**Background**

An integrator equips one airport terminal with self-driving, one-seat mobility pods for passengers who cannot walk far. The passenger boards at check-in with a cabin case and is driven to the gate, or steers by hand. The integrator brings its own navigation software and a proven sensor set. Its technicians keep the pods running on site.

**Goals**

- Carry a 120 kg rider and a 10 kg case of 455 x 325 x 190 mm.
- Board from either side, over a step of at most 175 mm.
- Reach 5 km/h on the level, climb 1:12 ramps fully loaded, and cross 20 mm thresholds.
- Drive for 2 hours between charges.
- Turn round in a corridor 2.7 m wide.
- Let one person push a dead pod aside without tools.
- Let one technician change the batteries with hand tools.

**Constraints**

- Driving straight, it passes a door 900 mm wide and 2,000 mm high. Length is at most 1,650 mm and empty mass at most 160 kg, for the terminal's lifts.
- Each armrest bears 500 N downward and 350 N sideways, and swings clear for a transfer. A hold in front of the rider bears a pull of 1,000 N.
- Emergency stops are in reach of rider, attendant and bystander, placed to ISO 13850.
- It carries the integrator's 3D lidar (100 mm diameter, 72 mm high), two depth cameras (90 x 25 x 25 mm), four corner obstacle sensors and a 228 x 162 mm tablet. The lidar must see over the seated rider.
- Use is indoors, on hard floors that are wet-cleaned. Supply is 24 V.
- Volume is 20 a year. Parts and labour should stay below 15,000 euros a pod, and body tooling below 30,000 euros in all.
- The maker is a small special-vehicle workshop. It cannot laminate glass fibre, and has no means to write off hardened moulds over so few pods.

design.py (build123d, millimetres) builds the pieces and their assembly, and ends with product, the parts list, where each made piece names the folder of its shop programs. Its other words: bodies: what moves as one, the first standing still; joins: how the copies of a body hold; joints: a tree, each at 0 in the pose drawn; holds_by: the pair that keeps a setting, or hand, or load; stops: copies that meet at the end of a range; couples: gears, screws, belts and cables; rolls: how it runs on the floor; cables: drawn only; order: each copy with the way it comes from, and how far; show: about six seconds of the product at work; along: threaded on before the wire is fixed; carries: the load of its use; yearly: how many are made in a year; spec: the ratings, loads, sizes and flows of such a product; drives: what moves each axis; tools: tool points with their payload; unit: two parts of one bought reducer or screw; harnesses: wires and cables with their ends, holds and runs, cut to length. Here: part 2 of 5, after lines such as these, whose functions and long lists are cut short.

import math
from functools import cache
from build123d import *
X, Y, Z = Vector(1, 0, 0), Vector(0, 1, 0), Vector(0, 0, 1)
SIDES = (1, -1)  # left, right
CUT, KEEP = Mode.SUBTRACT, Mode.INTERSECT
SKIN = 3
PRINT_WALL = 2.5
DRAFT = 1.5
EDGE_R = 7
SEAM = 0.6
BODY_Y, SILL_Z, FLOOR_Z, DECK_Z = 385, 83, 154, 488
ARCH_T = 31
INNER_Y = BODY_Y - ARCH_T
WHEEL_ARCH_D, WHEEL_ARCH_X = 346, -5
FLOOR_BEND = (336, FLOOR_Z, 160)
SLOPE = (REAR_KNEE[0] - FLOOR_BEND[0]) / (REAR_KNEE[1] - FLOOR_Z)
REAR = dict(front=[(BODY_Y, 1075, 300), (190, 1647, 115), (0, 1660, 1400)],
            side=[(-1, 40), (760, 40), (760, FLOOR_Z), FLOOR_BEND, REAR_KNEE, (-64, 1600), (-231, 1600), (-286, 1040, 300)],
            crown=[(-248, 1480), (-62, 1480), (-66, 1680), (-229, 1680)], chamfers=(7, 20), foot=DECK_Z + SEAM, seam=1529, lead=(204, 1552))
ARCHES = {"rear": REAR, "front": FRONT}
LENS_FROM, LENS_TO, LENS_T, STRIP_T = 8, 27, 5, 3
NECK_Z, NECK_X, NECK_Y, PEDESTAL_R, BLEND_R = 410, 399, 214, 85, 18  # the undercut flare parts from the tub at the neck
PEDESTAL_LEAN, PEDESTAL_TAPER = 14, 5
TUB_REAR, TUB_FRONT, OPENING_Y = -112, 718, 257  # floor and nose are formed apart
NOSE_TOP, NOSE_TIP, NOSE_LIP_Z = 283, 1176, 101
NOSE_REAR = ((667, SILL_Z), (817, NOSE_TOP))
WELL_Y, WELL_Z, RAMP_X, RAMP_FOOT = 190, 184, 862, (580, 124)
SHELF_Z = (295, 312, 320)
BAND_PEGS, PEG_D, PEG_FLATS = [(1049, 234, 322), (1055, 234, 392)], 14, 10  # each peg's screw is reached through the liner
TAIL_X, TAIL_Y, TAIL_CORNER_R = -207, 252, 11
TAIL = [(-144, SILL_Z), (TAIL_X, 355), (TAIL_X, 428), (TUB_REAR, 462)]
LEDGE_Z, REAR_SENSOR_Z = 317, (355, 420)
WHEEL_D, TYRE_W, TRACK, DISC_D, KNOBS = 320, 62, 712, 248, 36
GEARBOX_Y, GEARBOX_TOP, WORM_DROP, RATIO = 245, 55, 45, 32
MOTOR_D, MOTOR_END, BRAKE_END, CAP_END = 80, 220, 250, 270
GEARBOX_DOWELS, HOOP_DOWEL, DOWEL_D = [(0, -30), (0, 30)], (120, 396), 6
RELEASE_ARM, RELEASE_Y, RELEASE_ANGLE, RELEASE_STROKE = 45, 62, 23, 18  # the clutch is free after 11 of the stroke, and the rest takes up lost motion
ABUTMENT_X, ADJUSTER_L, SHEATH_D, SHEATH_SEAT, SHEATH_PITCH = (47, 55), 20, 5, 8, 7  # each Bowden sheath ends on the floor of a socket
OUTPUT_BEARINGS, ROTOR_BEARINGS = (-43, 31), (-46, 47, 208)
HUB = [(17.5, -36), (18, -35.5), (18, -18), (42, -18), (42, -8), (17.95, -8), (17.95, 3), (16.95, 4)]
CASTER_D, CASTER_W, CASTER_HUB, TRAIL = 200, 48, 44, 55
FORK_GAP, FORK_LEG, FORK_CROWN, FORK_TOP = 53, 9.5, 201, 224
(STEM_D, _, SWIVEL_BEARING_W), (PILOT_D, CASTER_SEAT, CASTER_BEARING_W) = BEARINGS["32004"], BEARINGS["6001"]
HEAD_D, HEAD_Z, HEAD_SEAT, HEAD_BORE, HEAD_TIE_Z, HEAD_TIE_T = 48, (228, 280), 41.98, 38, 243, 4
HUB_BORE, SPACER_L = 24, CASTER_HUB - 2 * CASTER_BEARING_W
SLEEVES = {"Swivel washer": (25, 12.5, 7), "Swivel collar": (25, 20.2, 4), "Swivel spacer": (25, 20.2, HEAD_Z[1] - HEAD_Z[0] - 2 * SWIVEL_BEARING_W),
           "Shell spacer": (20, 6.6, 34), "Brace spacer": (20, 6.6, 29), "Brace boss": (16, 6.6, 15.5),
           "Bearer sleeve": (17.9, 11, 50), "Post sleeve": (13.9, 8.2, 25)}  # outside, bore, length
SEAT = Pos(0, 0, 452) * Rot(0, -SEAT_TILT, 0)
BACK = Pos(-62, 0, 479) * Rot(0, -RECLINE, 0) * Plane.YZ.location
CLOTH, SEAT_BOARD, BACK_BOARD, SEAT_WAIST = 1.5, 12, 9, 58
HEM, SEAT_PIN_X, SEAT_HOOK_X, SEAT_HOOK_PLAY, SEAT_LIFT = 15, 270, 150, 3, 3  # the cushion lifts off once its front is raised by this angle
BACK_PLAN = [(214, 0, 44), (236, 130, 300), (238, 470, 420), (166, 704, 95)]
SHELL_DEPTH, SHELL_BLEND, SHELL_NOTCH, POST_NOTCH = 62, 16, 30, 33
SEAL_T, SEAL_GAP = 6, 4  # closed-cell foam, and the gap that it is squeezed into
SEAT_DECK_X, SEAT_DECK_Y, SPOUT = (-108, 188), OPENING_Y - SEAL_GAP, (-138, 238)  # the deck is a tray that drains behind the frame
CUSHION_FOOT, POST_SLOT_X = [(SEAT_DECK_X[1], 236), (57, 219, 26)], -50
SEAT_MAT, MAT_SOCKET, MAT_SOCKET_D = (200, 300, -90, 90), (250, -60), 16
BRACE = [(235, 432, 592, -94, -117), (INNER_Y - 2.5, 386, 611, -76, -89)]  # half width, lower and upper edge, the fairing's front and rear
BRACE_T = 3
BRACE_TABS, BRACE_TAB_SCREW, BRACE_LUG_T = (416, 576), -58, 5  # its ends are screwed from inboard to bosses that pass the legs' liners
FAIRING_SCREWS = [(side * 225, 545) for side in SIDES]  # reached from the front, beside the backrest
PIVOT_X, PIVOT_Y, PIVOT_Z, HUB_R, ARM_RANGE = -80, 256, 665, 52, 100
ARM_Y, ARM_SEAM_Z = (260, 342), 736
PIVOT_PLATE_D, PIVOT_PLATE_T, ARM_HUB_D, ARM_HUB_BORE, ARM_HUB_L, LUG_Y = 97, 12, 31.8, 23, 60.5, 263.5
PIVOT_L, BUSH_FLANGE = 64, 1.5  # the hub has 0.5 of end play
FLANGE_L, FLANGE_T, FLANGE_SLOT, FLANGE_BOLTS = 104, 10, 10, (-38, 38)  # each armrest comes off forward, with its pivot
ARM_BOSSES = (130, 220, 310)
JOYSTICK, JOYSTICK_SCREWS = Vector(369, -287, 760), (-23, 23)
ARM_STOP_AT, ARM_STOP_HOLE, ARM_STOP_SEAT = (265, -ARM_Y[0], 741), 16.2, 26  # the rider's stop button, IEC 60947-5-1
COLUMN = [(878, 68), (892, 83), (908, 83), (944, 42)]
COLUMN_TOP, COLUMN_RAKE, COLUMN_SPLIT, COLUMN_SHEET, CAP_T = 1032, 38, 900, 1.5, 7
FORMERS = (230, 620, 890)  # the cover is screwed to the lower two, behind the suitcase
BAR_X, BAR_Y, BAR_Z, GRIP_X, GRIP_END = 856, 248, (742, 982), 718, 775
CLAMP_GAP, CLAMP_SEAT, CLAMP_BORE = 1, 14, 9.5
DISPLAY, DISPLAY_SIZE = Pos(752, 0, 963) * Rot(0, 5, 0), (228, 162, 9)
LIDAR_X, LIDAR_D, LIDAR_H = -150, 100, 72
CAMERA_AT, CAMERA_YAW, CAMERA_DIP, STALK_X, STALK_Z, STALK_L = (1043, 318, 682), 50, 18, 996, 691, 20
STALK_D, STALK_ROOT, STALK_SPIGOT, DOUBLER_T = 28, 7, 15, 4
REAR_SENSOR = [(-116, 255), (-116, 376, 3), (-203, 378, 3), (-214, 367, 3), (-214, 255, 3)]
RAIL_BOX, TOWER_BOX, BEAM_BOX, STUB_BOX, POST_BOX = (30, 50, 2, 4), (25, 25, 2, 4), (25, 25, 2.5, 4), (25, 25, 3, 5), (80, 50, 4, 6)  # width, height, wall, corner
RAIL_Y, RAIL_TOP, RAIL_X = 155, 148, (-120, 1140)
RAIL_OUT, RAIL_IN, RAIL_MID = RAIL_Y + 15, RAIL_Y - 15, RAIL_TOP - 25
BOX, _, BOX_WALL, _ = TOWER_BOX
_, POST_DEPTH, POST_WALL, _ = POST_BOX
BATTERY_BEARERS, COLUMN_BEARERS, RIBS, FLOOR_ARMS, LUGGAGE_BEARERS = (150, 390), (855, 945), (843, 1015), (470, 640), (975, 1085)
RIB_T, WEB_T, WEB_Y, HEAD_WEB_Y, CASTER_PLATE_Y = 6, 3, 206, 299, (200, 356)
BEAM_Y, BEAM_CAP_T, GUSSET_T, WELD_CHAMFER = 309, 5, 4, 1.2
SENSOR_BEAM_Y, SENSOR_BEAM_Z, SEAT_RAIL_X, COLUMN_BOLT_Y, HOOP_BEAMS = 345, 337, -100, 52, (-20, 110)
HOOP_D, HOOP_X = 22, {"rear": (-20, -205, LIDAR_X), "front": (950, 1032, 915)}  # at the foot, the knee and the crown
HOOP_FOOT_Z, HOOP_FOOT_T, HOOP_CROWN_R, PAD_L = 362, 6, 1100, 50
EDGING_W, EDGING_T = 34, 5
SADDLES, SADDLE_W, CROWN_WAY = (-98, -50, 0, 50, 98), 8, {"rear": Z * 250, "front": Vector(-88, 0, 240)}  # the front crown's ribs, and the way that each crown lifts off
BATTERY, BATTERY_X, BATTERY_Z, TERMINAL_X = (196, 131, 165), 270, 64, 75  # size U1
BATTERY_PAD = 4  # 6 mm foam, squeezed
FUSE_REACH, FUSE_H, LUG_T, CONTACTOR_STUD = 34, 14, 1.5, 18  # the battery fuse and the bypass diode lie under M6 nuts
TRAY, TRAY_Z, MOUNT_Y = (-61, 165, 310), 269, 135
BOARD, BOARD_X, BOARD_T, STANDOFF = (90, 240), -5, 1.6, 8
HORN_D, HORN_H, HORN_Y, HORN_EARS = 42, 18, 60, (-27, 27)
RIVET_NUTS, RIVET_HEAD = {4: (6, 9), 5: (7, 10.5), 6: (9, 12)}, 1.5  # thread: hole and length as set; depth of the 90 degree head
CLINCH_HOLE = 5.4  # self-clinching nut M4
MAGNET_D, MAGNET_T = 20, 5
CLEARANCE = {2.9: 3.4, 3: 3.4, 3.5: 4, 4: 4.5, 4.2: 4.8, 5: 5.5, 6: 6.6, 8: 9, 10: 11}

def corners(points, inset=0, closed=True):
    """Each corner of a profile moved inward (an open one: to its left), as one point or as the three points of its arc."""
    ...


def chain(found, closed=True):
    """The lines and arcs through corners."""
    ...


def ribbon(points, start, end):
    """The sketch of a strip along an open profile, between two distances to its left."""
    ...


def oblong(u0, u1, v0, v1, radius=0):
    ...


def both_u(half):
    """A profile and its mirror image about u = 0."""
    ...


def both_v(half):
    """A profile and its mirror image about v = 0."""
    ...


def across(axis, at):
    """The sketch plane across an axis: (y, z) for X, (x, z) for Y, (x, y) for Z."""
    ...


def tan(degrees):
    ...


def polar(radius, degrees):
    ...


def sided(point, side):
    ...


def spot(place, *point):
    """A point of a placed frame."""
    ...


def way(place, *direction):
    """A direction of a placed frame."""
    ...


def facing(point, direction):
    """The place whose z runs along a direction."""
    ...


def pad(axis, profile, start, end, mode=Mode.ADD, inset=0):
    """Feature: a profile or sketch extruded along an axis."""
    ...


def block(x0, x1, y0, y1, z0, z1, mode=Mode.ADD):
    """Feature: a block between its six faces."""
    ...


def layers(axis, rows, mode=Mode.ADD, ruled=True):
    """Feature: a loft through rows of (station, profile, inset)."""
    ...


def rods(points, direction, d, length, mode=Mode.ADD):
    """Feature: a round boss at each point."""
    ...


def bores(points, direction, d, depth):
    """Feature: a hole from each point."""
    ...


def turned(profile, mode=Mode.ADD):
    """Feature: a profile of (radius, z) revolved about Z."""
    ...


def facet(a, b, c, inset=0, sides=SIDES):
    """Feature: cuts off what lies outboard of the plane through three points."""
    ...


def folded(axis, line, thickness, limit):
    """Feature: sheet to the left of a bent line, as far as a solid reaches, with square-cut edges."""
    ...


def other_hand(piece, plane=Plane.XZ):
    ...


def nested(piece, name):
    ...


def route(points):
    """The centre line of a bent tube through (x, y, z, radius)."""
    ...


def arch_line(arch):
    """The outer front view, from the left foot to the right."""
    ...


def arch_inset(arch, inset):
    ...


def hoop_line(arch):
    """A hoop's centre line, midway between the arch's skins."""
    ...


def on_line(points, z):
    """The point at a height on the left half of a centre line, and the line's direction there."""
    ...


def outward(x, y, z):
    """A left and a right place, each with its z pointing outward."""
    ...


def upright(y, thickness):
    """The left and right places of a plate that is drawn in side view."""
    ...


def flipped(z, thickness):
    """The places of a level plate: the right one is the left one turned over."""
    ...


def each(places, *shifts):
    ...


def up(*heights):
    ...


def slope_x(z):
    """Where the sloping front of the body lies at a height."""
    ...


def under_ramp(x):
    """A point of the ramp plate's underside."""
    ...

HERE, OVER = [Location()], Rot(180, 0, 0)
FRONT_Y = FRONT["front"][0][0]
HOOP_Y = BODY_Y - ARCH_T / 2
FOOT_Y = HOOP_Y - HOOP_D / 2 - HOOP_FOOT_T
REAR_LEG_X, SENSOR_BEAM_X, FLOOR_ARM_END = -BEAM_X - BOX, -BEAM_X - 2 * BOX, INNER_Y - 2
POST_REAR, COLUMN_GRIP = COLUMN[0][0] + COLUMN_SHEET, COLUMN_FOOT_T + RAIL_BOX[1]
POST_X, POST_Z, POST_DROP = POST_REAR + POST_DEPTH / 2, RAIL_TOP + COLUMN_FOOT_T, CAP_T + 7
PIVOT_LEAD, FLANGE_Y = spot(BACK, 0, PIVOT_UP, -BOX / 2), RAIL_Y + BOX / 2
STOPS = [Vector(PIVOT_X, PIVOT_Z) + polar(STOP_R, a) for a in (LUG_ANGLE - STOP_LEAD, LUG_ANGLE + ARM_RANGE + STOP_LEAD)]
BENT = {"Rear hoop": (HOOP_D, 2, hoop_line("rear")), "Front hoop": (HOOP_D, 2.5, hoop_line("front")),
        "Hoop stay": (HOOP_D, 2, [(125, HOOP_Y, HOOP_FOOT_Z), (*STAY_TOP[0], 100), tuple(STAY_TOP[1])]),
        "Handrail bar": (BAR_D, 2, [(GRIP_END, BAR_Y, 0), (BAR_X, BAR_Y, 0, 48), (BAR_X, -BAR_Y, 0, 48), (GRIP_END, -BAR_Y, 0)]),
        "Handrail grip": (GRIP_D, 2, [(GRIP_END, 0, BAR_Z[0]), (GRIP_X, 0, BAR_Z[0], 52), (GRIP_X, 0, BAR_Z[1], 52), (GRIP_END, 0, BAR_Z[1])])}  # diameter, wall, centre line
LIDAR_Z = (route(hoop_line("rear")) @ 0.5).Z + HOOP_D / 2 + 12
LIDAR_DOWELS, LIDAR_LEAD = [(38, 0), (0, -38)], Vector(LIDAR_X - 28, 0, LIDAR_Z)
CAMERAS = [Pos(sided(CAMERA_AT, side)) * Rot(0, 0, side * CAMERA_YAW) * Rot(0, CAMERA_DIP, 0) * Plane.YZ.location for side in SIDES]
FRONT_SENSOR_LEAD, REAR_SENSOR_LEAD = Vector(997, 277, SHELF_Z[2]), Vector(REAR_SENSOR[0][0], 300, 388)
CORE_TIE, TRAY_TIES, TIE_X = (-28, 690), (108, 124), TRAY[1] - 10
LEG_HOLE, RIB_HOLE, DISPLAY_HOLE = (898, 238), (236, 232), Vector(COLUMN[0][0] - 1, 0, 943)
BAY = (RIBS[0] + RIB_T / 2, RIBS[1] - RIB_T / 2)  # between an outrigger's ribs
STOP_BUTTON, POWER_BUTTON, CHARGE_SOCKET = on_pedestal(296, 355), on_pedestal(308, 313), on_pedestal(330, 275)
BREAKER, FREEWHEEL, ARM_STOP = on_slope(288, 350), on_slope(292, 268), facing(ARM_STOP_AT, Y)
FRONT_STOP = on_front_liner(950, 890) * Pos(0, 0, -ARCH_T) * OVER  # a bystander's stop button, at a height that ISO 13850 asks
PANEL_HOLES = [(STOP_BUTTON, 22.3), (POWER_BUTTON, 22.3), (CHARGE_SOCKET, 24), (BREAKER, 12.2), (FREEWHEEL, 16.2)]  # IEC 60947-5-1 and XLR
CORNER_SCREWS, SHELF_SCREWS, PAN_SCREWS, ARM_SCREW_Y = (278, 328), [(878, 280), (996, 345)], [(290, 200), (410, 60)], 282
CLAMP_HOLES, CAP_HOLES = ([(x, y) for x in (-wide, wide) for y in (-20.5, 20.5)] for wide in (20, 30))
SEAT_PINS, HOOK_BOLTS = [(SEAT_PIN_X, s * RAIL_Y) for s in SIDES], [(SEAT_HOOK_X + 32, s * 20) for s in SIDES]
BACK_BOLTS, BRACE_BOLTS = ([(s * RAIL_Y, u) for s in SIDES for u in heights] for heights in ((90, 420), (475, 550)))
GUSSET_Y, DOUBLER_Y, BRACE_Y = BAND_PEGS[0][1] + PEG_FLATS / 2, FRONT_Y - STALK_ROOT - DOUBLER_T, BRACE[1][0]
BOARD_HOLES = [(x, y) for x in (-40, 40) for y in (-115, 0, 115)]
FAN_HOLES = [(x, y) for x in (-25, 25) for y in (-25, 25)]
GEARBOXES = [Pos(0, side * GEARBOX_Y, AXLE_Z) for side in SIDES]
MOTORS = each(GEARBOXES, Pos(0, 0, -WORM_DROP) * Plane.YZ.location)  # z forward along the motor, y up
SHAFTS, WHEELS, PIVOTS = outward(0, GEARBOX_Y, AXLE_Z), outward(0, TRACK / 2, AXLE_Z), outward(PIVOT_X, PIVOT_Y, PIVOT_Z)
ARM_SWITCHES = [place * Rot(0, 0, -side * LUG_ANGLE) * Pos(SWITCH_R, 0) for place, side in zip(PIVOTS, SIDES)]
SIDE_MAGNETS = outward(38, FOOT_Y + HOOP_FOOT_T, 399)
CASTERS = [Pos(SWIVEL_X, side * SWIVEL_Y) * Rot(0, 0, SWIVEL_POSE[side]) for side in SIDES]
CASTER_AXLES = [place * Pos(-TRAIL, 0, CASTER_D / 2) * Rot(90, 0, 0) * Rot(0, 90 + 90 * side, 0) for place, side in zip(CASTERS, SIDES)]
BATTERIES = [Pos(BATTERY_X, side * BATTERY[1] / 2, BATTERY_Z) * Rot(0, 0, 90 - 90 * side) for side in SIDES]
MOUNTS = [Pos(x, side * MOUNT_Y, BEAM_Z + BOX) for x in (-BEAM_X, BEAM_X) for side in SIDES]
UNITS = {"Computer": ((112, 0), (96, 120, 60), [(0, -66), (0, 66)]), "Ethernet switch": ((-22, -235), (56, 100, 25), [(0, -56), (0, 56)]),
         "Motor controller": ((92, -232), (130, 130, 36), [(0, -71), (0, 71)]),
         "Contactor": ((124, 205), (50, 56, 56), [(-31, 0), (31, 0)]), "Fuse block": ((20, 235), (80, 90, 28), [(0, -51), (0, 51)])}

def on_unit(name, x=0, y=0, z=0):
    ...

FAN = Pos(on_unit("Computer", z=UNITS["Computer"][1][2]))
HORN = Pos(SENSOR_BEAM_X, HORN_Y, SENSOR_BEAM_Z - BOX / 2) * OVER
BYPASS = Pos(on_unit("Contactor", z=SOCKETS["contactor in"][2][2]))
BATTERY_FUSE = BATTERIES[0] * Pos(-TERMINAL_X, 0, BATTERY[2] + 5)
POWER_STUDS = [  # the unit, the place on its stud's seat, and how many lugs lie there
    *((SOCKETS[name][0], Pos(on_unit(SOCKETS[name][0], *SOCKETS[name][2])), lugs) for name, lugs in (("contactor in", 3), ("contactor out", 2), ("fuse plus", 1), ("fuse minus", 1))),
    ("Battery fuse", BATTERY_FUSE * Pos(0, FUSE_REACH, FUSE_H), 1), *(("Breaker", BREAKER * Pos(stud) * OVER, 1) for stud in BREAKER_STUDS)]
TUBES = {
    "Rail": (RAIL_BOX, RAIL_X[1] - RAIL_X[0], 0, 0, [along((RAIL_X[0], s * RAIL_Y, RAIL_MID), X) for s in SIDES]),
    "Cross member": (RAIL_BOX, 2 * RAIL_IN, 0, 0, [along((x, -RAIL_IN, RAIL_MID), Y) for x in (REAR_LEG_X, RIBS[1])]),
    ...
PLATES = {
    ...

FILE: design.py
    "Electronics tray": (3, oblong(TRAY[0], TRAY[1], -TRAY[2], TRAY[2], 8), both_v([(TIE_X, y, 6) for y in (TRAY_TIES[0] - 8, TRAY_TIES[0] + 8, TRAY_TIES[1] + 8)]), up(TRAY_Z - 3)),
    "Side light": (12, [(870, 254), (870, 362, 12), (998, 362, 20), (1040, 276, 8), (1040, 254), (1012, 254), (1012, 312, 3), (954, 312), (954, 354, 13), (926, 354, 13), (926, 312), (886, 312, 3), (886, 254)], [], flipped(NOSE_TOP, 12)),
    "Column former": (10, both_v([(COLUMN[3][0] - COLUMN_SHEET - 0.1, 40), (COLUMN[2][0] - 2, 81), (COLUMN[1][0] + 2, 81), (POST_REAR + 8, 70), (POST_REAR + 8, 40.1), (POST_REAR + POST_DEPTH, 40.1)]), [], up(*FORMERS)),
    "Seat board": (SEAT_BOARD, both_v([(64, 213, 22), (215, 232, 200), (388, 224, 55), (455, 122, 55)]), [*((*p, 10) for p in SEAT_PINS + HOOK_BOLTS), *((*p, 2.7) for p in both_v(PAN_SCREWS)), (*MAT_SOCKET, MAT_SOCKET_D + 0.5)], [SEAT]),
    "Deck seal": (SEAL_T, [(SEAT_DECK_X[0], DECK_Z - 13), (slope_x(DECK_Z - 13) - 3, DECK_Z - 13), (slope_x(DECK_Z - 1) - 3, DECK_Z - 1), (SEAT_DECK_X[0], DECK_Z - 1)], [], upright(SEAT_DECK_Y, SEAL_T)),
    "Cushion seal": (SEAL_T, both_v([*CUSHION_FOOT[::-1], (SEAT_DECK_X[1], SEAT_DECK_Y - 3 * SKIN), (140, SEAT_DECK_Y - 3 * SKIN), (44, 231, 39)]), [], each([SEAT], *up(SKIN))),
    "Post seal": (SEAL_T, both_v([(POST_SLOT_X, 15, 3), (-120, 15), (-120, 25), (POST_SLOT_X + 10, 25, 13)]), [], [SEAT * Pos(0, s * RAIL_Y, SKIN) for s in SIDES]),
    "Back board": (BACK_BOARD, both_u([(u - 4, v + (4 if v == 0 else -4), r - 4) for u, v, r in BACK_PLAN]), [(*p, 7.7) for p in BACK_BOLTS], [BACK]),
}

# Folded pieces: thickness, the axis of the bends, the line of one face, and the outline's axis and profile
BATTERY_TOP = BATTERY_Z + BATTERY[2]
FOLDED = {
    "Battery tray": (2, Y, [(137, RAIL_TOP), (166, RAIL_TOP, 2), (166, BATTERY_Z - 2, 4), (374, BATTERY_Z - 2, 4), (374, RAIL_TOP, 2), (403, RAIL_TOP)], Z, oblong(100, 450, -136, 136)),
    "Battery strap": (2, X, both_u([(-172, RAIL_TOP), (-BATTERY[1] - BATTERY_PAD, RAIL_TOP, 4), (-BATTERY[1] - BATTERY_PAD, BATTERY_TOP + BATTERY_PAD, 2)]), Z, oblong(BATTERY_X - 15, BATTERY_X + 15, -200, 200)),
    "Seat hook": (3, Y, [(SEAT_HOOK_X + 50, 0), (SEAT_HOOK_X, 0, 6), (SEAT_HOOK_X, -2 * BOX - SEAT_HOOK_PLAY, 3), (HOOP_BEAMS[1] - 4, -2 * BOX - SEAT_HOOK_PLAY)], Z, oblong(0, 300, -35, 35)),
    "Ramp plate": (SKIN, Y, [under_ramp(TUB_FRONT + 4), (*under_ramp(830), 3), (830, RAIL_TOP)], Z, oblong(700, 900, -RAIL_OUT + 2, RAIL_OUT - 2)),
    "Outrigger web": (WEB_T, X, [(RAIL_OUT + 2.2, RAIL_TOP - 7), (WEB_Y, WELL_Z - 6, 3 * WEB_T), (WEB_Y, HEAD_Z[1] - 6)], Y, oblong(*BAY, 100, 300)),
    "Belly pan": (1.5, X, both_u([(RAIL_OUT, 135), (RAIL_OUT, 48, 2)]), Y, [(790, 30), (1003, 30), (1003, 56), (1036, 92), (1150, 92, 5), (1150, 150),
                                                                         *(p for x in RIBS[::-1] for p in ((x + 8, 150), (x + 8, 96, 3), (x - 8, 96, 3), (x - 8, 150))), (790, 150)]),
}


def driven(points, direction, place=Location()):
    """The places of screws whose heads bear at these points of a frame."""
    return [place * facing(p, -Vector(direction)) for p in points]


def both_sides(points, direction):
    return [facing(sided(p, side), -sided(direction, side)) for side in SIDES for p in points]


# Machine screws that have no locknut carry a nylon patch. In a tube they bite in a rivet nut, and in the electronics tray in a clinch nut.
# Screws: standard, diameter, length, grip, the pieces that they pass, the piece that they bite in, and their places
SCREWS = {
    "Gearbox screw": ("ISO4762", 6, 16, 6, ["Gearbox plate"], "Gearbox", each(GEARBOXES, *driven([(x, y, GEARBOX_TOP + 6) for x in (-22, 22) for y in (-42, 0, 42)], -Z))),
    "Brake screw": ("ISO4762", 4, 40, BRAKE_END - MOTOR_END, ["Brake"], "Motor end shield", each(MOTORS, *driven([(*polar(29, a), BRAKE_END) for a in (30, 150, 270)], -Z))),
    "Encoder screw": ("ISO4762", 3, 8, 3, ["Encoder"], "Brake", each(MOTORS, *driven([(*polar(21, a), BRAKE_END + 3) for a in (0, 180)], -Z))),
    "Brake cap screw": ("ISO7045", 3, 25, CAP_END - BRAKE_END, ["Brake cap"], "Brake", each(MOTORS, *driven([(*polar(29, a), CAP_END) for a in (220, 320)], -Z))),
    "Rim screw": ("ISO4762", 8, 16, 6, ["Rim"], "Wheel hub", each(WHEELS, *driven([(*polar(31, 36 + 72 * k), -2) for k in range(5)], -Z))),
    "Caster axle": ("ISO4014", 8, 85, 85, [], None, each(CASTER_AXLES, *up(FORK_GAP / 2 + FORK_LEG))),
    "Floor screw": ("ISO10642", 4, 12, 3, ["Floor plate"], "Floor arm", both_sides([(x, y, RAIL_TOP + 3) for x in FLOOR_ARMS for y in (210, 300)], -Z)),
    "Battery tray screw": ("ISO7380", 6, 16, 2, ["Battery tray"], "Battery bearer", both_sides([(x, 100, RAIL_TOP + 2) for x in BATTERY_BEARERS], -Z)),
    "Battery strap screw": ("ISO7380", 6, 16, 2, ["Battery strap"], "Rail", both_sides([(BATTERY_X, RAIL_Y, RAIL_TOP + 2)], -Z)),
    "Belly pan screw": ("ISO7380", 5, 12, 1.5, ["Belly pan"], "Rail", both_sides([(x, RAIL_OUT + 1.5, RAIL_MID) for x in (812, 1110)], -Y)),
    "Mount base": ("stud", 6, 18, 0, [], "Drive beam", MOUNTS),
    "Mount screw": ("ISO7380", 6, 8, 3, ["Electronics tray"], None, each(MOUNTS, *up(23))),
    "Unit screw": ("ISO7045", 4, 8, 3, list(UNITS), "Electronics tray", driven([on_unit(name, x, y, 3) for name in UNITS for x, y in UNITS[name][2]], -Z)),
    "Fan screw": ("ISO7380", 4, 30, 25, ["Fan"], "Computer", driven([(*p, 25) for p in FAN_HOLES], -Z, FAN)),
    "Horn screw": ("ISO7045", 4, 12, 3, ["Horn"], "Tail beam", driven([(0, y, 3) for y in HORN_EARS], -Z, HORN)),
    "Board standoff": ("standoff", 3, 6, 0, [], "Electronics tray", driven([(BOARD_X + x, y, TRAY_Z) for x, y in BOARD_HOLES], -Z)),
    "Board screw": ("ISO7045", 3, 6, BOARD_T, [], None, driven([(BOARD_X + x, y, TRAY_Z + STANDOFF + BOARD_T) for x, y in BOARD_HOLES], -Z)),
    "Column bolt": ("ISO4017", 10, 80, 80, ["Column foot"], None, both_sides([(x, COLUMN_BOLT_Y, POST_Z) for x in COLUMN_BEARERS], -Z)),
    "Nose screw": ("ISO7380", 6, 20, 7.6, ["Nose", "Luggage plate"], "Luggage bearer", both_sides([(x, RAIL_OUT - 25, WELL_Z + 1.6) for x in LUGGAGE_BEARERS], -Z)),
    "Rear hoop screw": ("ISO4762", 8, 16, HOOP_FOOT_T, ["Rear hoop foot"], "Hoop plate", both_sides([(x, FOOT_Y + HOOP_FOOT_T, z) for x in (15, 62) for z in (378, 420)], -Y)),
    "Front hoop screw": ("ISO7380", 6, 16, 8, ["Front hoop foot"], "Caster plate", both_sides([(x, y, HEAD_Z[1] + 8) for x, y in ((922, 253), (998, 252), (932, 293), (968, 293))], -Z)),
    "Lidar screw": ("ISO4762", 5, 20, 12, ["Lidar plate"], "Lidar base", driven([(LIDAR_X + x, y, LIDAR_Z - 12) for x, y in ((26, 26), (26, -26), (-26, 26))], Z)),
    "Shelf screw": ("TAPPING", 4.2, 38, 21, ["Caster plate", "Nose", "Side light"], "Left shelf", both_sides([(*p, HEAD_Z[1] - 6) for p in SHELF_SCREWS], Z)),
    "Front sensor screw": ("ISO7045", 4, 10, SKIN, ["Left shelf"], "Left front sensor", both_sides([(x, y, SHELF_Z[2] - SKIN) for x, y in ((962, 304), (1028, 266))], Z)),
    "Rear sensor screw": ("ISO7045", 4, 10, 3.5, ["Left rear corner"], "Left rear sensor", both_sides([(SENSOR_BEAM_X - BOX / 2, y, REAR_SENSOR_LEAD.Z) for y in (272, 335)], -X)),
    "Corner screw": ("TAPPING", 4.2, 16, BOX_WALL, ["Tail beam"], "Left rear corner", both_sides([(SENSOR_BEAM_X - BOX / 2 + BOX_WALL, y, SENSOR_BEAM_Z) for y in CORNER_SCREWS], -X)),
    "Cover screw": ("TAPPING", 4.2, 16, RAIL_BOX[2], ["Rail"], "Cover foot", both_sides([(RAIL_X[0] + 18, RAIL_Y, RAIL_MID - 25)], Z)),
    "Sill screw": ("TAPPING", 4.2, 16, BOX_WALL, ["Floor arm"], "Sill block", both_sides([(x, FLOOR_ARM_END - 16, RAIL_TOP - BOX) for x in FLOOR_ARMS], Z)),
    "Seat screw": ("ISO4762", 8, 16, 3, ["Seat hook"], None, driven([(*p, -3) for p in HOOK_BOLTS], Z, SEAT)),
    "Seat pin": ("ISO4762", 8, 12, 0, [], None, driven([(*p, 0) for p in SEAT_PINS], Z, SEAT)),
    "Guard screw": ("ISO7380", 5, 10, SKIN, ["Wheel guard"], "Beam cap", each(PLATES["Beam cap"][-1], *up(BEAM_CAP_T + SKIN))),
    "Band screw": ("ISO7380", 5, 16, PEG_FLATS, ["Luggage band"], "Hoop gusset", both_sides([(x, y - PEG_FLATS / 2, z) for x, y, z in BAND_PEGS], Y)),
    "Brace tab screw": ("ISO7380", 6, 25, BRACE_T + SLEEVES["Brace boss"][2], ["Brace"], "Brace lug", both_sides([spot(BACK, BRACE_Y - BRACE_T, u, BRACE_TAB_SCREW) for u in BRACE_TABS], Y)),
    "Fairing screw": ("TAPPING", 4.2, 16, BRACE_T, ["Brace"], "Brace fairing", driven([(*p, BRACE[0][3] + BRACE_T) for p in FAIRING_SCREWS], -Z, BACK)),
    "Pod screw": ("ISO7380", 3, 5, 2.6, ["Left camera pod"], "Camera stalk", both_sides([(STALK_X, FRONT_Y + STALK_L + STALK_SPIGOT / 2, STALK_Z - STALK_D / 2)], Z)),
    "Column cover screw": ("TAPPING", 3.5, 13, COLUMN_SHEET + 0.1, ["Column cover"], "Column former", driven([(COLUMN[3][0], 0, z + 5) for z in FORMERS[:2]], -X)),
    "Deck screw": ("ISO7380", 5, 16, SKIN, ["Seat deck"], "Seat rail", driven([(20, s * RAIL_Y, SKIN) for s in SIDES], -Z, SEAT)),
    "Seat pan screw": ("TAPPING", 3.5, 13, 4, ["Left seat pan"], "Seat board", driven([(x, s * y, -4) for s in SIDES for x, y in PAN_SCREWS], Z, SEAT)),
    "Backrest screw": ("ISO4762", 6, 12, BOX_WALL, ["Back post"], None, driven([(*p, -BOX_WALL) for p in BACK_BOLTS], Z, BACK)),
    "Brace screw": ("ISO4762", 6, 80, -BRACE[0][3] - BOX, ["Brace", "Backrest shell"], "Back post", driven([(*p, BRACE[0][3]) for p in BRACE_BOLTS], Z, BACK)),
    "Flange screw": ("ISO4762", 8, BOX + FLANGE_T, BOX, [], "Pivot flange", each(PLATES["Pivot flange"][-1], *driven([(u, 0, -BOX) for u in FLANGE_BOLTS], Z))),
    "Pivot screw": ("ISO7380", 8, 12, 2, [], "Pivot axle", each(PIVOTS, *up(PIVOT_L + 2))),
    "Switch screw": ("ISO7380", 3, 8, 3, ["Armrest switch"], "Pivot plate", each(ARM_SWITCHES, *up(3))),
    "Armrest screw": ("TAPPING", 3.5, 16, 4, ["Left armrest shell"], "Left armrest top", both_sides([(x, ARM_SCREW_Y, ARM_SEAM_Z - 4) for x in ARM_BOSSES], Z)),
    "Joystick screw": ("TAPPING", 2.9, 9.5, 3, ["Joystick"], "Right armrest top", driven([JOYSTICK + (x, 0, -16) for x in JOYSTICK_SCREWS], Z)),
    "Camera screw": ("ISO7380", 3, 10, 5.5, ["Left camera pod"], "Camera", each(CAMERAS, *driven([(x, -18, -14) for x in (-22.5, 22.5)], Y))),
    "Clamp screw": ("ISO4762", 6, 16, COLUMN_SHEET + POST_WALL, ["Column post", "Column panel"], "Clamp base", driven([(POST_REAR + POST_WALL, y, z + dz) for z in BAR_Z for y, dz in CLAMP_HOLES], -X)),
    "Clamp cap screw": ("ISO4762", 5, 25, CLAMP_SEAT + CLAMP_GAP / 2, ["Clamp cap", "Display clamp cap"], "Clamp base", driven([(BAR_X - CLAMP_SEAT, y, z + dz) for z in BAR_Z for y, dz in CAP_HOLES], X)),
}

# The places of all other pieces; what isn't listed is drawn where it stands
PLACES = {
    **{name: row[-1] for table in (TUBES, PLATES, SCREWS) for name, row in table.items()},
    **{name: [Pos(on_unit(name))] for name in UNITS},
    "Gearbox": GEARBOXES,
    **dict.fromkeys(["Motor stator", "Motor end shield", "Motor rotor", "Worm", "Brake", "Brake disc", "Encoder", "Encoder wheel", "Brake cap"], MOTORS),
    **dict.fromkeys(["Rotor bearing outer", "Rotor bearing inner"], each(MOTORS, *up(*ROTOR_BEARINGS))),
    **dict.fromkeys(["Output shaft", "Worm wheel", "Output seal", "Gearbox plug", "Drive key"], SHAFTS),
    **dict.fromkeys(["Output bearing outer", "Output bearing inner"], each(SHAFTS, *up(*OUTPUT_BEARINGS))),
    "Clutch lever": [Plane(place.position, (-tan(RELEASE_ANGLE / 2), 0, 1), Y * side).location for place, side in zip(GEARBOXES, SIDES)],
    "Cable adjuster": [place * facing((ABUTMENT_X[1], -side * RELEASE_Y, RELEASE_ARM), X) for place, side in zip(GEARBOXES, SIDES)],
    **dict.fromkeys(["Wheel hub", "Rim", "Tyre", "Wheel disc"], WHEELS),
    "Hub washer": each(WHEELS, *up(HUB[0][1] - 2)), "Wheel washer": each(WHEELS, *up(HUB[-1][1])), "Wheel nut": each(WHEELS, *up(HUB[-1][1] + 2.5)),
    **dict.fromkeys(["Fork", "Caster stem"], CASTERS),
    **dict.fromkeys(["Swivel bearing outer", "Swivel bearing inner"], each(CASTERS, *up(HEAD_Z[0]), Pos(0, 0, HEAD_Z[1]) * OVER)),
    "Head tube": each(CASTERS, *up(HEAD_Z[0])), "Swivel collar": each(CASTERS, *up(FORK_TOP)), "Swivel spacer": each(CASTERS, *up(HEAD_Z[0] + SWIVEL_BEARING_W)),
    "Swivel washer": each(CASTERS, *up(HEAD_Z[1])), "Swivel nut": each(CASTERS, *up(HEAD_Z[1] + SLEEVES["Swivel washer"][2])),
    **dict.fromkeys(["Caster rim", "Caster tyre"], CASTER_AXLES),
    **dict.fromkeys(["Caster bearing outer", "Caster bearing inner"], each(CASTER_AXLES, *up(-CASTER_HUB / 2, CASTER_HUB / 2 - CASTER_BEARING_W))),
    "Axle spacer": each(CASTER_AXLES, *up(-SPACER_L / 2)), "Axle collar": each(CASTER_AXLES, *up(-CASTER_HUB / 2), Pos(0, 0, CASTER_HUB / 2) * OVER),
    "Outrigger web": [Location(), Pos(sum(RIBS), 0) * Rot(0, 0, 180)],
    "Axle nut": each(CASTER_AXLES, OVER * Pos(0, 0, FORK_GAP / 2 + FORK_LEG)),
    "Battery": BATTERIES, **dict.fromkeys(["Mount rubber", "Mount top"], MOUNTS),
    "Interface board": [Pos(BOARD_X, 0, TRAY_Z + STANDOFF)], "Fan": [FAN], "Horn": [HORN],
    **dict.fromkeys(["Stop button", "Stop button nut", "Stop button contacts"], [STOP_BUTTON]), **dict.fromkeys(["Charging socket", "Charging socket nut"], [CHARGE_SOCKET]),
    **dict.fromkeys(["Power button", "Power button nut", "Power button contacts"], [POWER_BUTTON]),
    **dict.fromkeys(["Arm stop button", "Arm stop button nut"], [ARM_STOP]), **dict.fromkeys(["Front stop button", "Front stop button nut"], [FRONT_STOP]),
    **dict.fromkeys(["Breaker", "Breaker nut"], [BREAKER]),
    **dict.fromkeys(["Freewheel guide", "Freewheel nut", "Freewheel handle"], [FREEWHEEL]),
    "Battery fuse": [BATTERY_FUSE], "Bypass diode": [BYPASS], **dict.fromkeys(["Terminal nut", "Terminal cap"], [seat * Pos(0, 0, lugs * LUG_T) for _, seat, lugs in POWER_STUDS]),
    "Battery nut": each(BATTERIES, *(Pos(s * TERMINAL_X, 0, BATTERY[2] + 5 + LUG_T) for s in SIDES)),
    **{name: each(GEARBOXES, Pos(*p, GEARBOX_TOP - 6)) for name, p in zip(("Gearbox dowel", "Gearbox diamond pin"), GEARBOX_DOWELS)}, "Hoop dowel": outward(HOOP_DOWEL[0], FOOT_Y - 7, HOOP_DOWEL[1]),
    **{f"M{size} rivet nut": [place * Pos(0, 0, -grip) for _, d, _, grip, _, into, places in SCREWS.values() for place in places if into in TUBES and d == size] for size in RIVET_NUTS},
    "Clinch nut": each(SCREWS["Unit screw"][-1], Pos(0, 0, -6) * OVER),
    "Tray pad": [Plane((BATTERY_X + end * (BATTERY[0] / 2 + BATTERY_PAD), s * BATTERY[1] / 2, 115), Z, X * -end).location for s in SIDES for end in SIDES],
    "Strap pad": [Plane((BATTERY_X, s * y, z), X, sided(inward, s)).location for s in SIDES for y, z, inward in ((BATTERY[1] / 2, BATTERY_TOP + BATTERY_PAD, -Z), (BATTERY[1] + BATTERY_PAD, 190, -Y))],
    "Magnet post": SIDE_MAGNETS, "Side magnet": SIDE_MAGNETS, "Tail magnet": [facing((SENSOR_BEAM_X - BOX / 2, 0, SENSOR_BEAM_Z), -X)],
    "Column nut": each(SCREWS["Column bolt"][-1], Pos(0, 0, -COLUMN_GRIP) * OVER), "Bearer sleeve": each(SCREWS["Column bolt"][-1], *up(-COLUMN_GRIP)), "Nose washer": each(SCREWS["Nose screw"][-1], OVER),
    "Hoop stay": [Location(), Pos(0, -2 * HOOP_Y)], "Tube plug": [facing(*(sided(v, s) for v in on_line(BENT[tube][2], HOOP_FOOT_Z))) for s in SIDES for tube in ("Rear hoop", "Hoop stay")],
    **dict.fromkeys(["Lidar base", "Lidar window", "Lidar cap"], [Pos(LIDAR_X, 0, LIDAR_Z)]),
    "Lidar dowel": [Pos(LIDAR_X, 0, LIDAR_Z - 11) * Pos(LIDAR_DOWELS[0])], "Lidar plinth": [Pos(LIDAR_X, 0)],
    "Lidar diamond pin": [Plane(Vector(LIDAR_X, 0, LIDAR_Z + 5) + LIDAR_DOWELS[1], Z.cross(Vector(LIDAR_DOWELS[1]) - LIDAR_DOWELS[0]), -Z).location],
    "Cover foot": [Pos(0, side * RAIL_Y) for side in SIDES],
    "Sill block": [Plane((x, s * FLOOR_ARM_END, RAIL_TOP - BOX / 2), X * -s, Y * s).location for s in SIDES for x in FLOOR_ARMS],
    "Side LED strip": [Pos(1010.5, side * 296, NOSE_TOP + 6) for side in SIDES],
    **dict.fromkeys(["Seat foam", "Seat cover", "Left seat piping", "Right seat piping", "Left seat welt", "Right seat welt", "Seat hook", "Seat deck", "Seat switch"], [SEAT]),
    "Seat tee nut": [SEAT * Pos(*p, SEAT_BOARD) for p in SEAT_PINS + HOOK_BOLTS],
    **dict.fromkeys(["Backrest foam", "Backrest cover", "Left piping", "Right piping", "Left welt", "Right welt", "Backrest shell", "Brace", "Brace fairing", "Left brace wing", "Right brace wing"], [BACK]),
    "Brace boss": each(SCREWS["Brace tab screw"][-1], Pos(0, 0, -BRACE_T) * OVER),
    "Backrest tee nut": [BACK * Pos(*p, BACK_BOARD) for p in BACK_BOLTS],
    "Shell spacer": [BACK * Pos(*p, SKIN - SHELL_DEPTH) for p in BRACE_BOLTS], "Brace spacer": [BACK * Pos(*p, BRACE[0][3] + BRACE_T) for p in BRACE_BOLTS],
    "Pivot collar": PIVOTS, "Pivot axle": PIVOTS, "Pivot washer": each(PIVOTS, *up(PIVOT_L)), "Slot grommet": PLATES["Pivot flange"][-1], "Post sleeve": each(SCREWS["Flange screw"][-1], OVER),
    "Armrest hub": each(PIVOTS, *up(BUSH_FLANGE)), "Pivot bush": each(PIVOTS, Pos(0, 0, BUSH_FLANGE) * OVER, *up(BUSH_FLANGE + ARM_HUB_L)),
    "Stop pin": [facing((p.X, s * PIVOT_Y, p.Y), Y * s) for s in SIDES for p in STOPS],
    "Armrest switch": ARM_SWITCHES, "Joystick": [Pos(JOYSTICK)],
    "Handrail bar": up(*BAR_Z), "Handrail grip": [Pos(0, side * BAR_Y) for side in SIDES],
    "Clamp base": [Plane((BAR_X, 0, z), Y, X).location for z in BAR_Z],
    "Clamp cap": [Plane((BAR_X, 0, BAR_Z[0]), Y, -X).location], "Display clamp cap": [Plane((BAR_X, 0, BAR_Z[1]), Y, -X).location],
    "Grommet": [place for k in (0, 1) for place in (PLATES["Outrigger knee"][-1][k] * Pos(*RIB_HOLE), *each([PLATES["Caster plate"][-1][k]], Pos(*LEG_HOLE), Pos(FRONT_SENSOR_LEAD.X, FRONT_SENSOR_LEAD.Y)))],
    "Display grommet": [facing(DISPLAY_HOLE + X, X)], "Pivot grommet": [facing(PIVOT_LEAD + Y * s * PIVOT_Y, Y * -s) for s in SIDES],
    "Display": [DISPLAY], "Camera stalk": [Plane((STALK_X, s * FRONT_Y, STALK_Z), -Z, Y * s).location for s in SIDES],
    **dict.fromkeys(["Camera", "Camera glass"], [CAMERAS[0], CAMERAS[1] * Rot(0, 0, 180)]),  # the right one is turned over, to bring its socket to the stalk
}


def screw_holes(name):
    """The holes that screws need in a piece, in its own coordinates: start, direction, diameter, depth and kind."""
    holes = []
    for standard, d, length, grip, through, into, places in SCREWS.values():
        start, depth = 0.5 - grip, min(length - grip + 2.5, 20)
        if name in through:
            start, hole = 0.5, (CLEARANCE[d], grip + 1, "plain")
        elif name != into:
            continue
        elif standard == "TAPPING":
            hole = round(0.78 * d, 1), depth, "plain"
        elif name in TUBES:
            hole = RIVET_NUTS[d][0], 4, "rivet nut"
        elif name == "Electronics tray" and d == 4:
            hole = CLINCH_HOLE, depth, "clinch nut"
        else:
            hole = d, depth, "tapped"
        holes += [(spot(screw, 0, 0, start), way(screw, 0, 0, -1), *hole) for screw in (own.inverse() * place for own in PLACES.get(name, HERE) for place in places)]
    return holes

def fastened(name):
    """Feature: a piece's screw holes. Threads are drawn at their major diameter."""
    reach = Compound(solids()).bounding_box(optimal=False).add(1)
    for start, direction, d, depth, kind in screw_holes(name):
        if all(min(a, b) < high and max(a, b) > low for a, b, low, high in zip(start, start + direction * depth, reach.min, reach.max)):
            bores([start], direction, d, depth)
            if kind == "rivet nut":
                add(Solid.make_cone(d / 2 + RIVET_HEAD + 0.5, d / 2 - 0.5, RIVET_HEAD + 1, Plane(start, z_dir=direction)), mode=CUT)


# Arches


@cache
def leg_body(arch, wall=0):
    """The left leg's outer form, or the room in it; it runs on inboard past the trim line."""
    shape = ARCHES[arch]
    wide, top = shape["front"][0][0], shape["seam"] + 12
    with BuildPart() as part:
        layers(Y, [(y, shape["side"], wall + (y - wide + ARCH_T) * tan(DRAFT)) for y in (120, wide + 10)])
        pad(X, [(130, 0), (wide, 0), shape["front"][0], shape["front"][1][:2], (130, shape["front"][1][1])], -400, 1200, KEEP, wall)
        block(-400, 1200 if arch == "front" else 745, 140, 400, shape["side"][0][1] + 20, top, KEEP)
        outer = [e for e in part.edges() if min(v.Y for v in e.vertices()) > 150 and shape["side"][0][1] + 21 < e.center().Z < top - 1 and e.bounding_box().size.X > 0.01]
        for size, run in zip(shape["chamfers"], Wire.combine(outer).sort_by(Axis.X)):
            spots = [e.center() for e in run.edges()]
            chamfer([e for e in part.edges() if any((e.center() - s).length < 0.01 for s in spots)], size - wall * (2 - math.sqrt(2)))
    return part.part


@cache
def make_leg_skin(arch):
    shape = ARCHES[arch]
    with BuildPart() as part:
        add(leg_body(arch))
        add(leg_body(arch, SKIN), mode=CUT)
        pad(X, arch_line(arch), -400, 1200, CUT, ARCH_T)
        block(-400, 1200, 0, 400, shape["foot"], shape["seam"], KEEP)
        if arch == "front":
            bores([(STALK_X, FRONT_Y + 1, STALK_Z)], -Y, STALK_D + 1, 6)
            bores(BAND_PEGS, X, PEG_D + 1, 60)
    return part.part


def liner_line(arch, which, inset=ARCH_T):
    """The inner front view of a leg or of the crown, running toward the left foot."""
    line = arch_inset(arch, inset)
    line = line[:3] if which == "leg" else line[1:-1]
    return [line[-1][:2], *line[-2:0:-1], line[0][:2]]


@cache
def make_leg_liner(arch):
    shape = ARCHES[arch]
    with BuildPart() as limit:
        add(leg_body(arch, SKIN + SEAM))
        block(-400, 1200, 0, 400, shape["foot"], shape["seam"] - SEAM, KEEP)
        if arch == "front":
            bores(BAND_PEGS, -Y, 11, 20)
        else:
            bores([spot(BACK, BRACE_Y, u, BRACE_TAB_SCREW) for u in BRACE_TABS], Y, SLEEVES["Brace boss"][0] + 2, 10)
    with BuildPart() as part:
        folded(X, liner_line(arch, "leg"), SKIN, limit.part)
    return part.part


@cache
def make_leg_edging():
    """Joins the left rear leg's skin to its liner all along the front edge, and lies on the leg ribs"""
    with BuildPart() as limit:
        add(leg_body("rear", SKIN + 0.3))
        pad(Y, ribbon([FLOOR_BEND[:2], *REAR["side"][4:6]], 0, EDGING_W), 100, 400, KEEP)
        block(-400, 400, 0, 400, REAR["foot"] + 4, REAR["seam"] - 6, KEEP)
    with BuildPart() as part:
        folded(X, liner_line("rear", "leg", ARCH_T - SKIN), EDGING_T, limit.part)
    return part.part


def make_right_front_skin():
    with BuildPart() as part:
        add(other_hand(make_leg_skin("front")))
        bores([spot(FRONT_STOP, 0, 0, 1)], way(FRONT_STOP, 0, 0, -1), ARM_STOP_HOLE, SKIN + 2)
    return part.part


@cache
def make_side_panel():
    (x0, z0), (x1, z1) = NOSE_REAR
    with BuildPart() as part:
        add(leg_body("rear"))
        add(leg_body("rear", SKIN), mode=CUT)
        pad(Y, [(-200, z0), (x0 - 1, z0), (x1 - 1, z1), (x1, DECK_Z), (-200, DECK_Z)], INNER_Y, 400, KEEP)
        bores([(WHEEL_ARCH_X, 300, WHEEL_D / 2)], Y, WHEEL_ARCH_D, 100)
    return part.part


@cache
def crown_body(arch, wall=0):
    shape = ARCHES[arch]
    with BuildPart() as part:
        pad(Y, shape["crown"], -300, 300, inset=wall)
        pad(X, arch_line(arch), -400, 1200, KEEP, wall)
        for size, end in zip(shape["chamfers"], (-1, 1)):
            face = max(part.faces(), key=lambda f: end * f.normal_at().X)
            chamfer(face.edges().sort_by(Axis.Z)[1:], size - wall * (2 - math.sqrt(2)))
    return part.part


def light_face(arch):
    """The crown's face that carries the light: x to the side, y up, z out of the face."""
    (x0, z0), (x1, z1) = [ARCHES[arch]["crown"][k] for k in ((0, 3) if arch == "rear" else (1, 2))]
    side = -Y if arch == "rear" else Y
    return Plane((x0, 0, z0), side, side.cross(Vector(x1 - x0, 0, z1 - z0)))


def light_band(arch, inset, start, end):
    """The arched band of a crown light, between two depths under the face."""
    face = light_face(arch)
    with BuildPart() as shadow:
        pad(X, ribbon(arch_line(arch), LENS_FROM + inset, LENS_TO - inset), -400, 1200)
        block(-400, 1200, -300, 300, ARCHES[arch]["seam"] + 6 + inset, 1700, KEEP)
        split(bisect_by=face, keep=Keep.BOTTOM)
    with BuildPart() as part:
        sketch = max(shadow.faces(), key=lambda f: f.normal_at().dot(face.z_dir))
        extrude(Pos(face.z_dir * -start) * sketch, end - start, dir=-face.z_dir)
    return part.part


def crown_saddles():
    """Ribs in the front crown that straddle the hoop and back the liner"""
    hoop = route(hoop_line("front"))
    with BuildPart() as part:
        for y in SADDLES:
            block(800, 1000, y - SADDLE_W / 2, y + SADDLE_W / 2, 1000, 1120)
        add(crown_body("front", SKIN / 2), mode=KEEP)
        pad(X, arch_line("front"), -400, 1200, CUT, ARCH_T - SKIN - 0.3)
        for share in (0.5 - y / hoop.length for y in SADDLES):
            run = hoop % share
            with BuildSketch(Plane(hoop @ share, run.cross(run.cross(CROWN_WAY["front"])), run)):
                SlotCenterPoint((20, 0), (0, 0), HOOP_D + 0.3)
            extrude(amount=2 * SADDLE_W, both=True, mode=CUT)
    return part.part


def make_crown(arch):
    depth = LENS_T + STRIP_T - 1
    with BuildPart() as part:
        add(crown_body(arch))
        add(crown_body(arch, SKIN) - light_band(arch, -2, 1, depth + 2), mode=CUT)
        if arch == "front":
            add(crown_saddles())
        pad(X, arch_line(arch), -400, 1200, CUT, ARCH_T)
        block(-400, 1200, -300, 300, ARCHES[arch]["seam"] + SEAM, 1700, KEEP)
        add(light_band(arch, -0.3, -2, LENS_T - 1), mode=CUT)
        add(light_band(arch, 3.5, 0, depth), mode=CUT)
        bores([light_lead(arch)], -light_face(arch).z_dir, 7, 6)
        if arch == "rear":
            bores([(LIDAR_X, 0, LIDAR_Z)], -Z, LIDAR_D + 4, 16)
    return nested(part.part, f"{arch.title()} crown")


def make_crown_liner(arch):
    with BuildPart() as limit:
        pad(Y, ARCHES[arch]["crown"], -300, 300, inset=SKIN + SEAM)
        split(bisect_by=light_face(arch).offset(-LENS_T - STRIP_T - 2.5), keep=Keep.BOTTOM)
        block(-400, 1200, -300, 300, ARCHES[arch]["seam"] + SEAM, 1700, KEEP)
    with BuildPart() as part:
        folded(X, liner_line(arch, "crown"), SKIN, limit.part)
    return part.part


def make_lens(arch):
    return light_band(arch, 0, -1, LENS_T - 1)


def make_light_strip(arch):
    return light_band(arch, 4, LENS_T - 0.5, LENS_T + STRIP_T - 1)


def make_lidar_plinth():
    with BuildPart() as part:
        turned([(LIDAR_D / 2 + 0.4, 1650), (67, 1650), (56, 1685, 3), (LIDAR_D / 2 + 0.4, 1685)])
        pad(X, arch_line("rear"), -100, 100, CUT, -0.1)
    return part.part


# Floor, pedestal and tail


def pedestal_plan(z, flare_x=0, flare_y=0):
    """The left half of the pedestal's section at a height."""
    down = max(NECK_Z - z, 0)
    x, y = NECK_X + down * tan(PEDESTAL_LEAN) + flare_x, NECK_Y + down * tan(2) + flare_y
    return [(60, y + (NECK_X - 60) * tan(PEDESTAL_TAPER)), (x, y + (NECK_X - x) * tan(PEDESTAL_TAPER), PEDESTAL_R)]


@cache
def tub_body(wall=0):
    """Deck, slope, floor and pedestal; it runs on past the trim lines."""
    with BuildPart() as part:
        pad(Y, [(-400, 100), (770, 100), (770, FLOOR_Z), FLOOR_BEND, (slope_x(DECK_Z), DECK_Z, EDGE_R), (-400, DECK_Z)], -650, 650, inset=wall)
        deck = part.part
        layers(Z, [(z, both_v(pedestal_plan(z)), wall) for z in (120, NECK_Z)])
        block(-400, 800, -650, 650, 90, NECK_Z, KEEP)
        fillet([e for e in part.edges() if e.center().X > 200 and abs(e.center().Y) < 300 and 110 < e.center().Z < NECK_Z - 1 and e.center().X < 600
                and deck.shell().distance_to(e @ 0.5) < 0.01], BLEND_R + wall)
        extrude(part.faces().sort_by(Axis.Z)[-1], 7 - wall, dir=(SLOPE, 0, 1))
        add(deck.split(Plane.XY.offset(NECK_Z), Keep.TOP))
    return part.part


def make_tub():
    with BuildPart() as part:
        add(tub_body())
        block(TUB_REAR, TUB_FRONT, SEAM / 2 - INNER_Y, INNER_Y - SEAM / 2, 130, 500, KEEP)
        block(-200, 500, -OPENING_Y, OPENING_Y, NECK_Z - SEAM, 500, CUT)
        add(tub_body(SKIN), mode=CUT)
        for place, d in PANEL_HOLES:
            bores([spot(place, 0, 0, 2)], way(place, 0, 0, -1), d, 8)
    return part.part


@cache
def make_seat_pan():
    """The left half of the flare between the pedestal's neck and the cushion."""
    rows = []
    for z, flare_x, flare_y in ((NECK_Z, 0, 0), (422, 3, 0.5), (436, 15, 3), (455, 36, 7), (480, 62, 12)):
        (_, wide), front = pedestal_plan(z, flare_x, flare_y)
        root = (slope_x(z), wide - (slope_x(z) - 60) * tan(PEDESTAL_TAPER), BLEND_R - flare_y)
        rows.append((z, both_v([(100, 300), (root[0], 300), root, front])))
    tabs = [SEAT * Pos(x - 12, y - 12, -4) * Solid.make_box(*size, 4) for (x, y), size in zip(PAN_SCREWS, ((24, 70), (70, 24)))]
    with BuildPart() as part:
        layers(Z, [(z, plan, 0) for z, plan in rows], ruled=False)
        add(Solid.make_loft([across(Z, z) * chain(corners(plan, 4)) for z, plan in rows]) - tabs, mode=CUT)
        block(150, 600, 0, OPENING_Y - SEAM, 400, 500, KEEP)
        split(bisect_by=Plane(SEAT), keep=Keep.BOTTOM)
        fastened("Left seat pan")
    return part.part


@cache
def tail_body(wall=0):
    """The rear cover's form, with its sunk panel."""
    (x0, z0), (x1, z1), (x2, z2), (x3, z3) = TAIL
    lean = Pos(x1, 0, z1) * Rot(0, -math.degrees(math.atan2(x0 - x1, z1 - z0)), 0)
    with BuildPart() as core:
        pad(Y, [(-60, z0 - 3), *TAIL[:3], (-60, z3 + (-60 - x3) * (z3 - z2) / (x3 - x2))], -330, 330, inset=EDGE_R)
        facet((x0, 244, z0), (x1, 296, z1), (x1 + 60, 326, z1), EDGE_R)
        facet((x1, 314, z0), (x1, 314, z1), (-60, 322, z1), EDGE_R)
    with BuildPart() as panel:
        layers(X, [(depth + wall, both_u([(172, -340), (201, -6, 40)]), depth * 1.7 - wall * 0.27) for depth in (-8, 16)])
    with BuildPart() as part:
        add(core.part.solid().offset_3d(None, EDGE_R - wall))
        add(lean * panel.part, mode=CUT)
    return part.part


def make_rear_cover():
    with BuildPart() as part:
        add(tail_body())
        add(tail_body(SKIN), mode=CUT)
        pad(X, both_u([(340, 50), (340, LEDGE_Z - SEAM), (TAIL_Y, LEDGE_Z - SEAM, TAIL_CORNER_R), (TAIL_Y, 500)]), -250, TUB_REAR - SEAM, KEEP)
    return part.part


@cache
def make_rear_corner():
    """The left brow and ledge that frame a rear sensor; the ledge runs flush out of the rear cover, and a cheek closes the gap to the side panel."""
    lean = (TAIL[0][0] - TAIL_X) / (TAIL[1][1] - SILL_Z)
    (low, high), y0, y1, front = REAR_SENSOR_Z, TAIL_Y + SEAM, INNER_Y - SEAM, SENSOR_BEAM_X - BOX / 2
    with BuildPart() as part:
        for wall, mode in ((0, Mode.ADD), (PRINT_WALL, CUT)):
            add(brow_body(wall), mode=mode)
            layers(Z, [(z, [(x, y0), (x, 292, 20), (-172, y1, 8), (front + 2 * wall, y1), (front + 2 * wall, y0)], wall)
                       for z in (LEDGE_Z + 3 * wall, low - wall) for x in [TAIL_X + (low - z) * lean]], mode)
        pad(Y, [(front, LEDGE_Z), (-85.5, LEDGE_Z), (-85.5, 340), (front, 435)], y1 - PRINT_WALL, y1)
        block(REAR_SENSOR[0][0], front, y0, y1, low, high + 1)
        block(REAR_SENSOR[0][0], front, y0, y1, high + 18, DECK_Z)
        rods([(front, y, SENSOR_BEAM_Z) for y in CORNER_SCREWS], -X, 12, 24)
        for y in CORNER_SCREWS:
            block(front - 24, front, y - 1.5, y + 1.5, LEDGE_Z, low)
        pad(X, [(y0, LEDGE_Z), (y0 + 7, LEDGE_Z), (y0, LEDGE_Z + 7)], -250, -80, CUT)
        bores([REAR_SENSOR_LEAD], X, 16, 10)
        fastened("Left rear corner")
    return part.part


def brow_body(wall):
    low, y0, front = REAR_SENSOR_Z[1] + 0.5, TAIL_Y + SEAM, SENSOR_BEAM_X - BOX / 2 + 2 * wall
    with BuildPart() as part:
        pad(Y, [(TAIL_X, low), (front, low), (front, 470 + wall), (TAIL_X, low + 8, 4)], y0 + wall, INNER_Y - SEAM - wall, inset=wall)
        facet((TAIL_X, y0, low + 9), (TUB_REAR, 300, 470), (TAIL_X, INNER_Y, low + 3), wall, (1,))
    return part.part


def make_cover_foot():
    """Bonded into the rear cover; plugs into a rail's end"""
    with BuildPart() as part:
        block(-150, RAIL_X[0], -15, 15, RAIL_MID - 25, RAIL_MID + 25)
        add(tail_body(SKIN), mode=KEEP)
        block(-150, RAIL_X[0] - 4, -5, 5, RAIL_MID - 25, RAIL_MID + 25, CUT)
        plug = oblong(-12.5, 12.5, RAIL_MID - 23, RAIL_MID, 3)
        layers(X, [(RAIL_X[0], plug, 0), (RAIL_X[0] + 28, plug, 0), (RAIL_X[0] + 30, plug, 1.5)])
        fastened("Cover foot")
    return part.part


def make_cover_stay():
    """Bonded into the rear cover; its magnet holds on the tail beam"""
    beam, z = SENSOR_BEAM_X - BOX / 2, SENSOR_BEAM_Z
    with BuildPart() as part:
        pad(Y, [(TAIL_X + SKIN, 372), (TAIL_X + SKIN, 408), (beam - 0.5, z + 13), (beam - 0.5, z - 13), (beam - 14, z - 13)], -13, 13)
        bores([(beam, 0, z)], -X, MAGNET_D + 0.3, MAGNET_T)
    return part.part


def make_magnet_post():
    """Bonded into a side panel; its magnet holds on the rear hoop's foot"""
    r, reach = MAGNET_D / 2 + 0.15, BODY_Y - SKIN - FOOT_Y - HOOP_FOOT_T
    with BuildPart() as part:
        turned([(0, MAGNET_T), (r, MAGNET_T), (r, 0.5), (13, 0.5), (13, reach - 3, 3), (20, reach - 3), (20, reach), (0, reach)])
    return part.part


def make_sill_block():
    """Bonded into a side panel; plugs into a floor arm"""
    plug = oblong(-10, 10, -10.3, 10.3, 3)
    with BuildPart() as part:
        layers(Z, [(-30, plug, 1.5), (-28, plug, 0), (0, plug, 0)])
        reach = BODY_Y - SKIN - FLOOR_ARM_END
        pad(X, [(12, 0), (12, 9), (-6, reach), (-46, reach), (-46, reach - 4), (-12, 0)], -16, 16)
        fastened("Sill block")
    return part.part
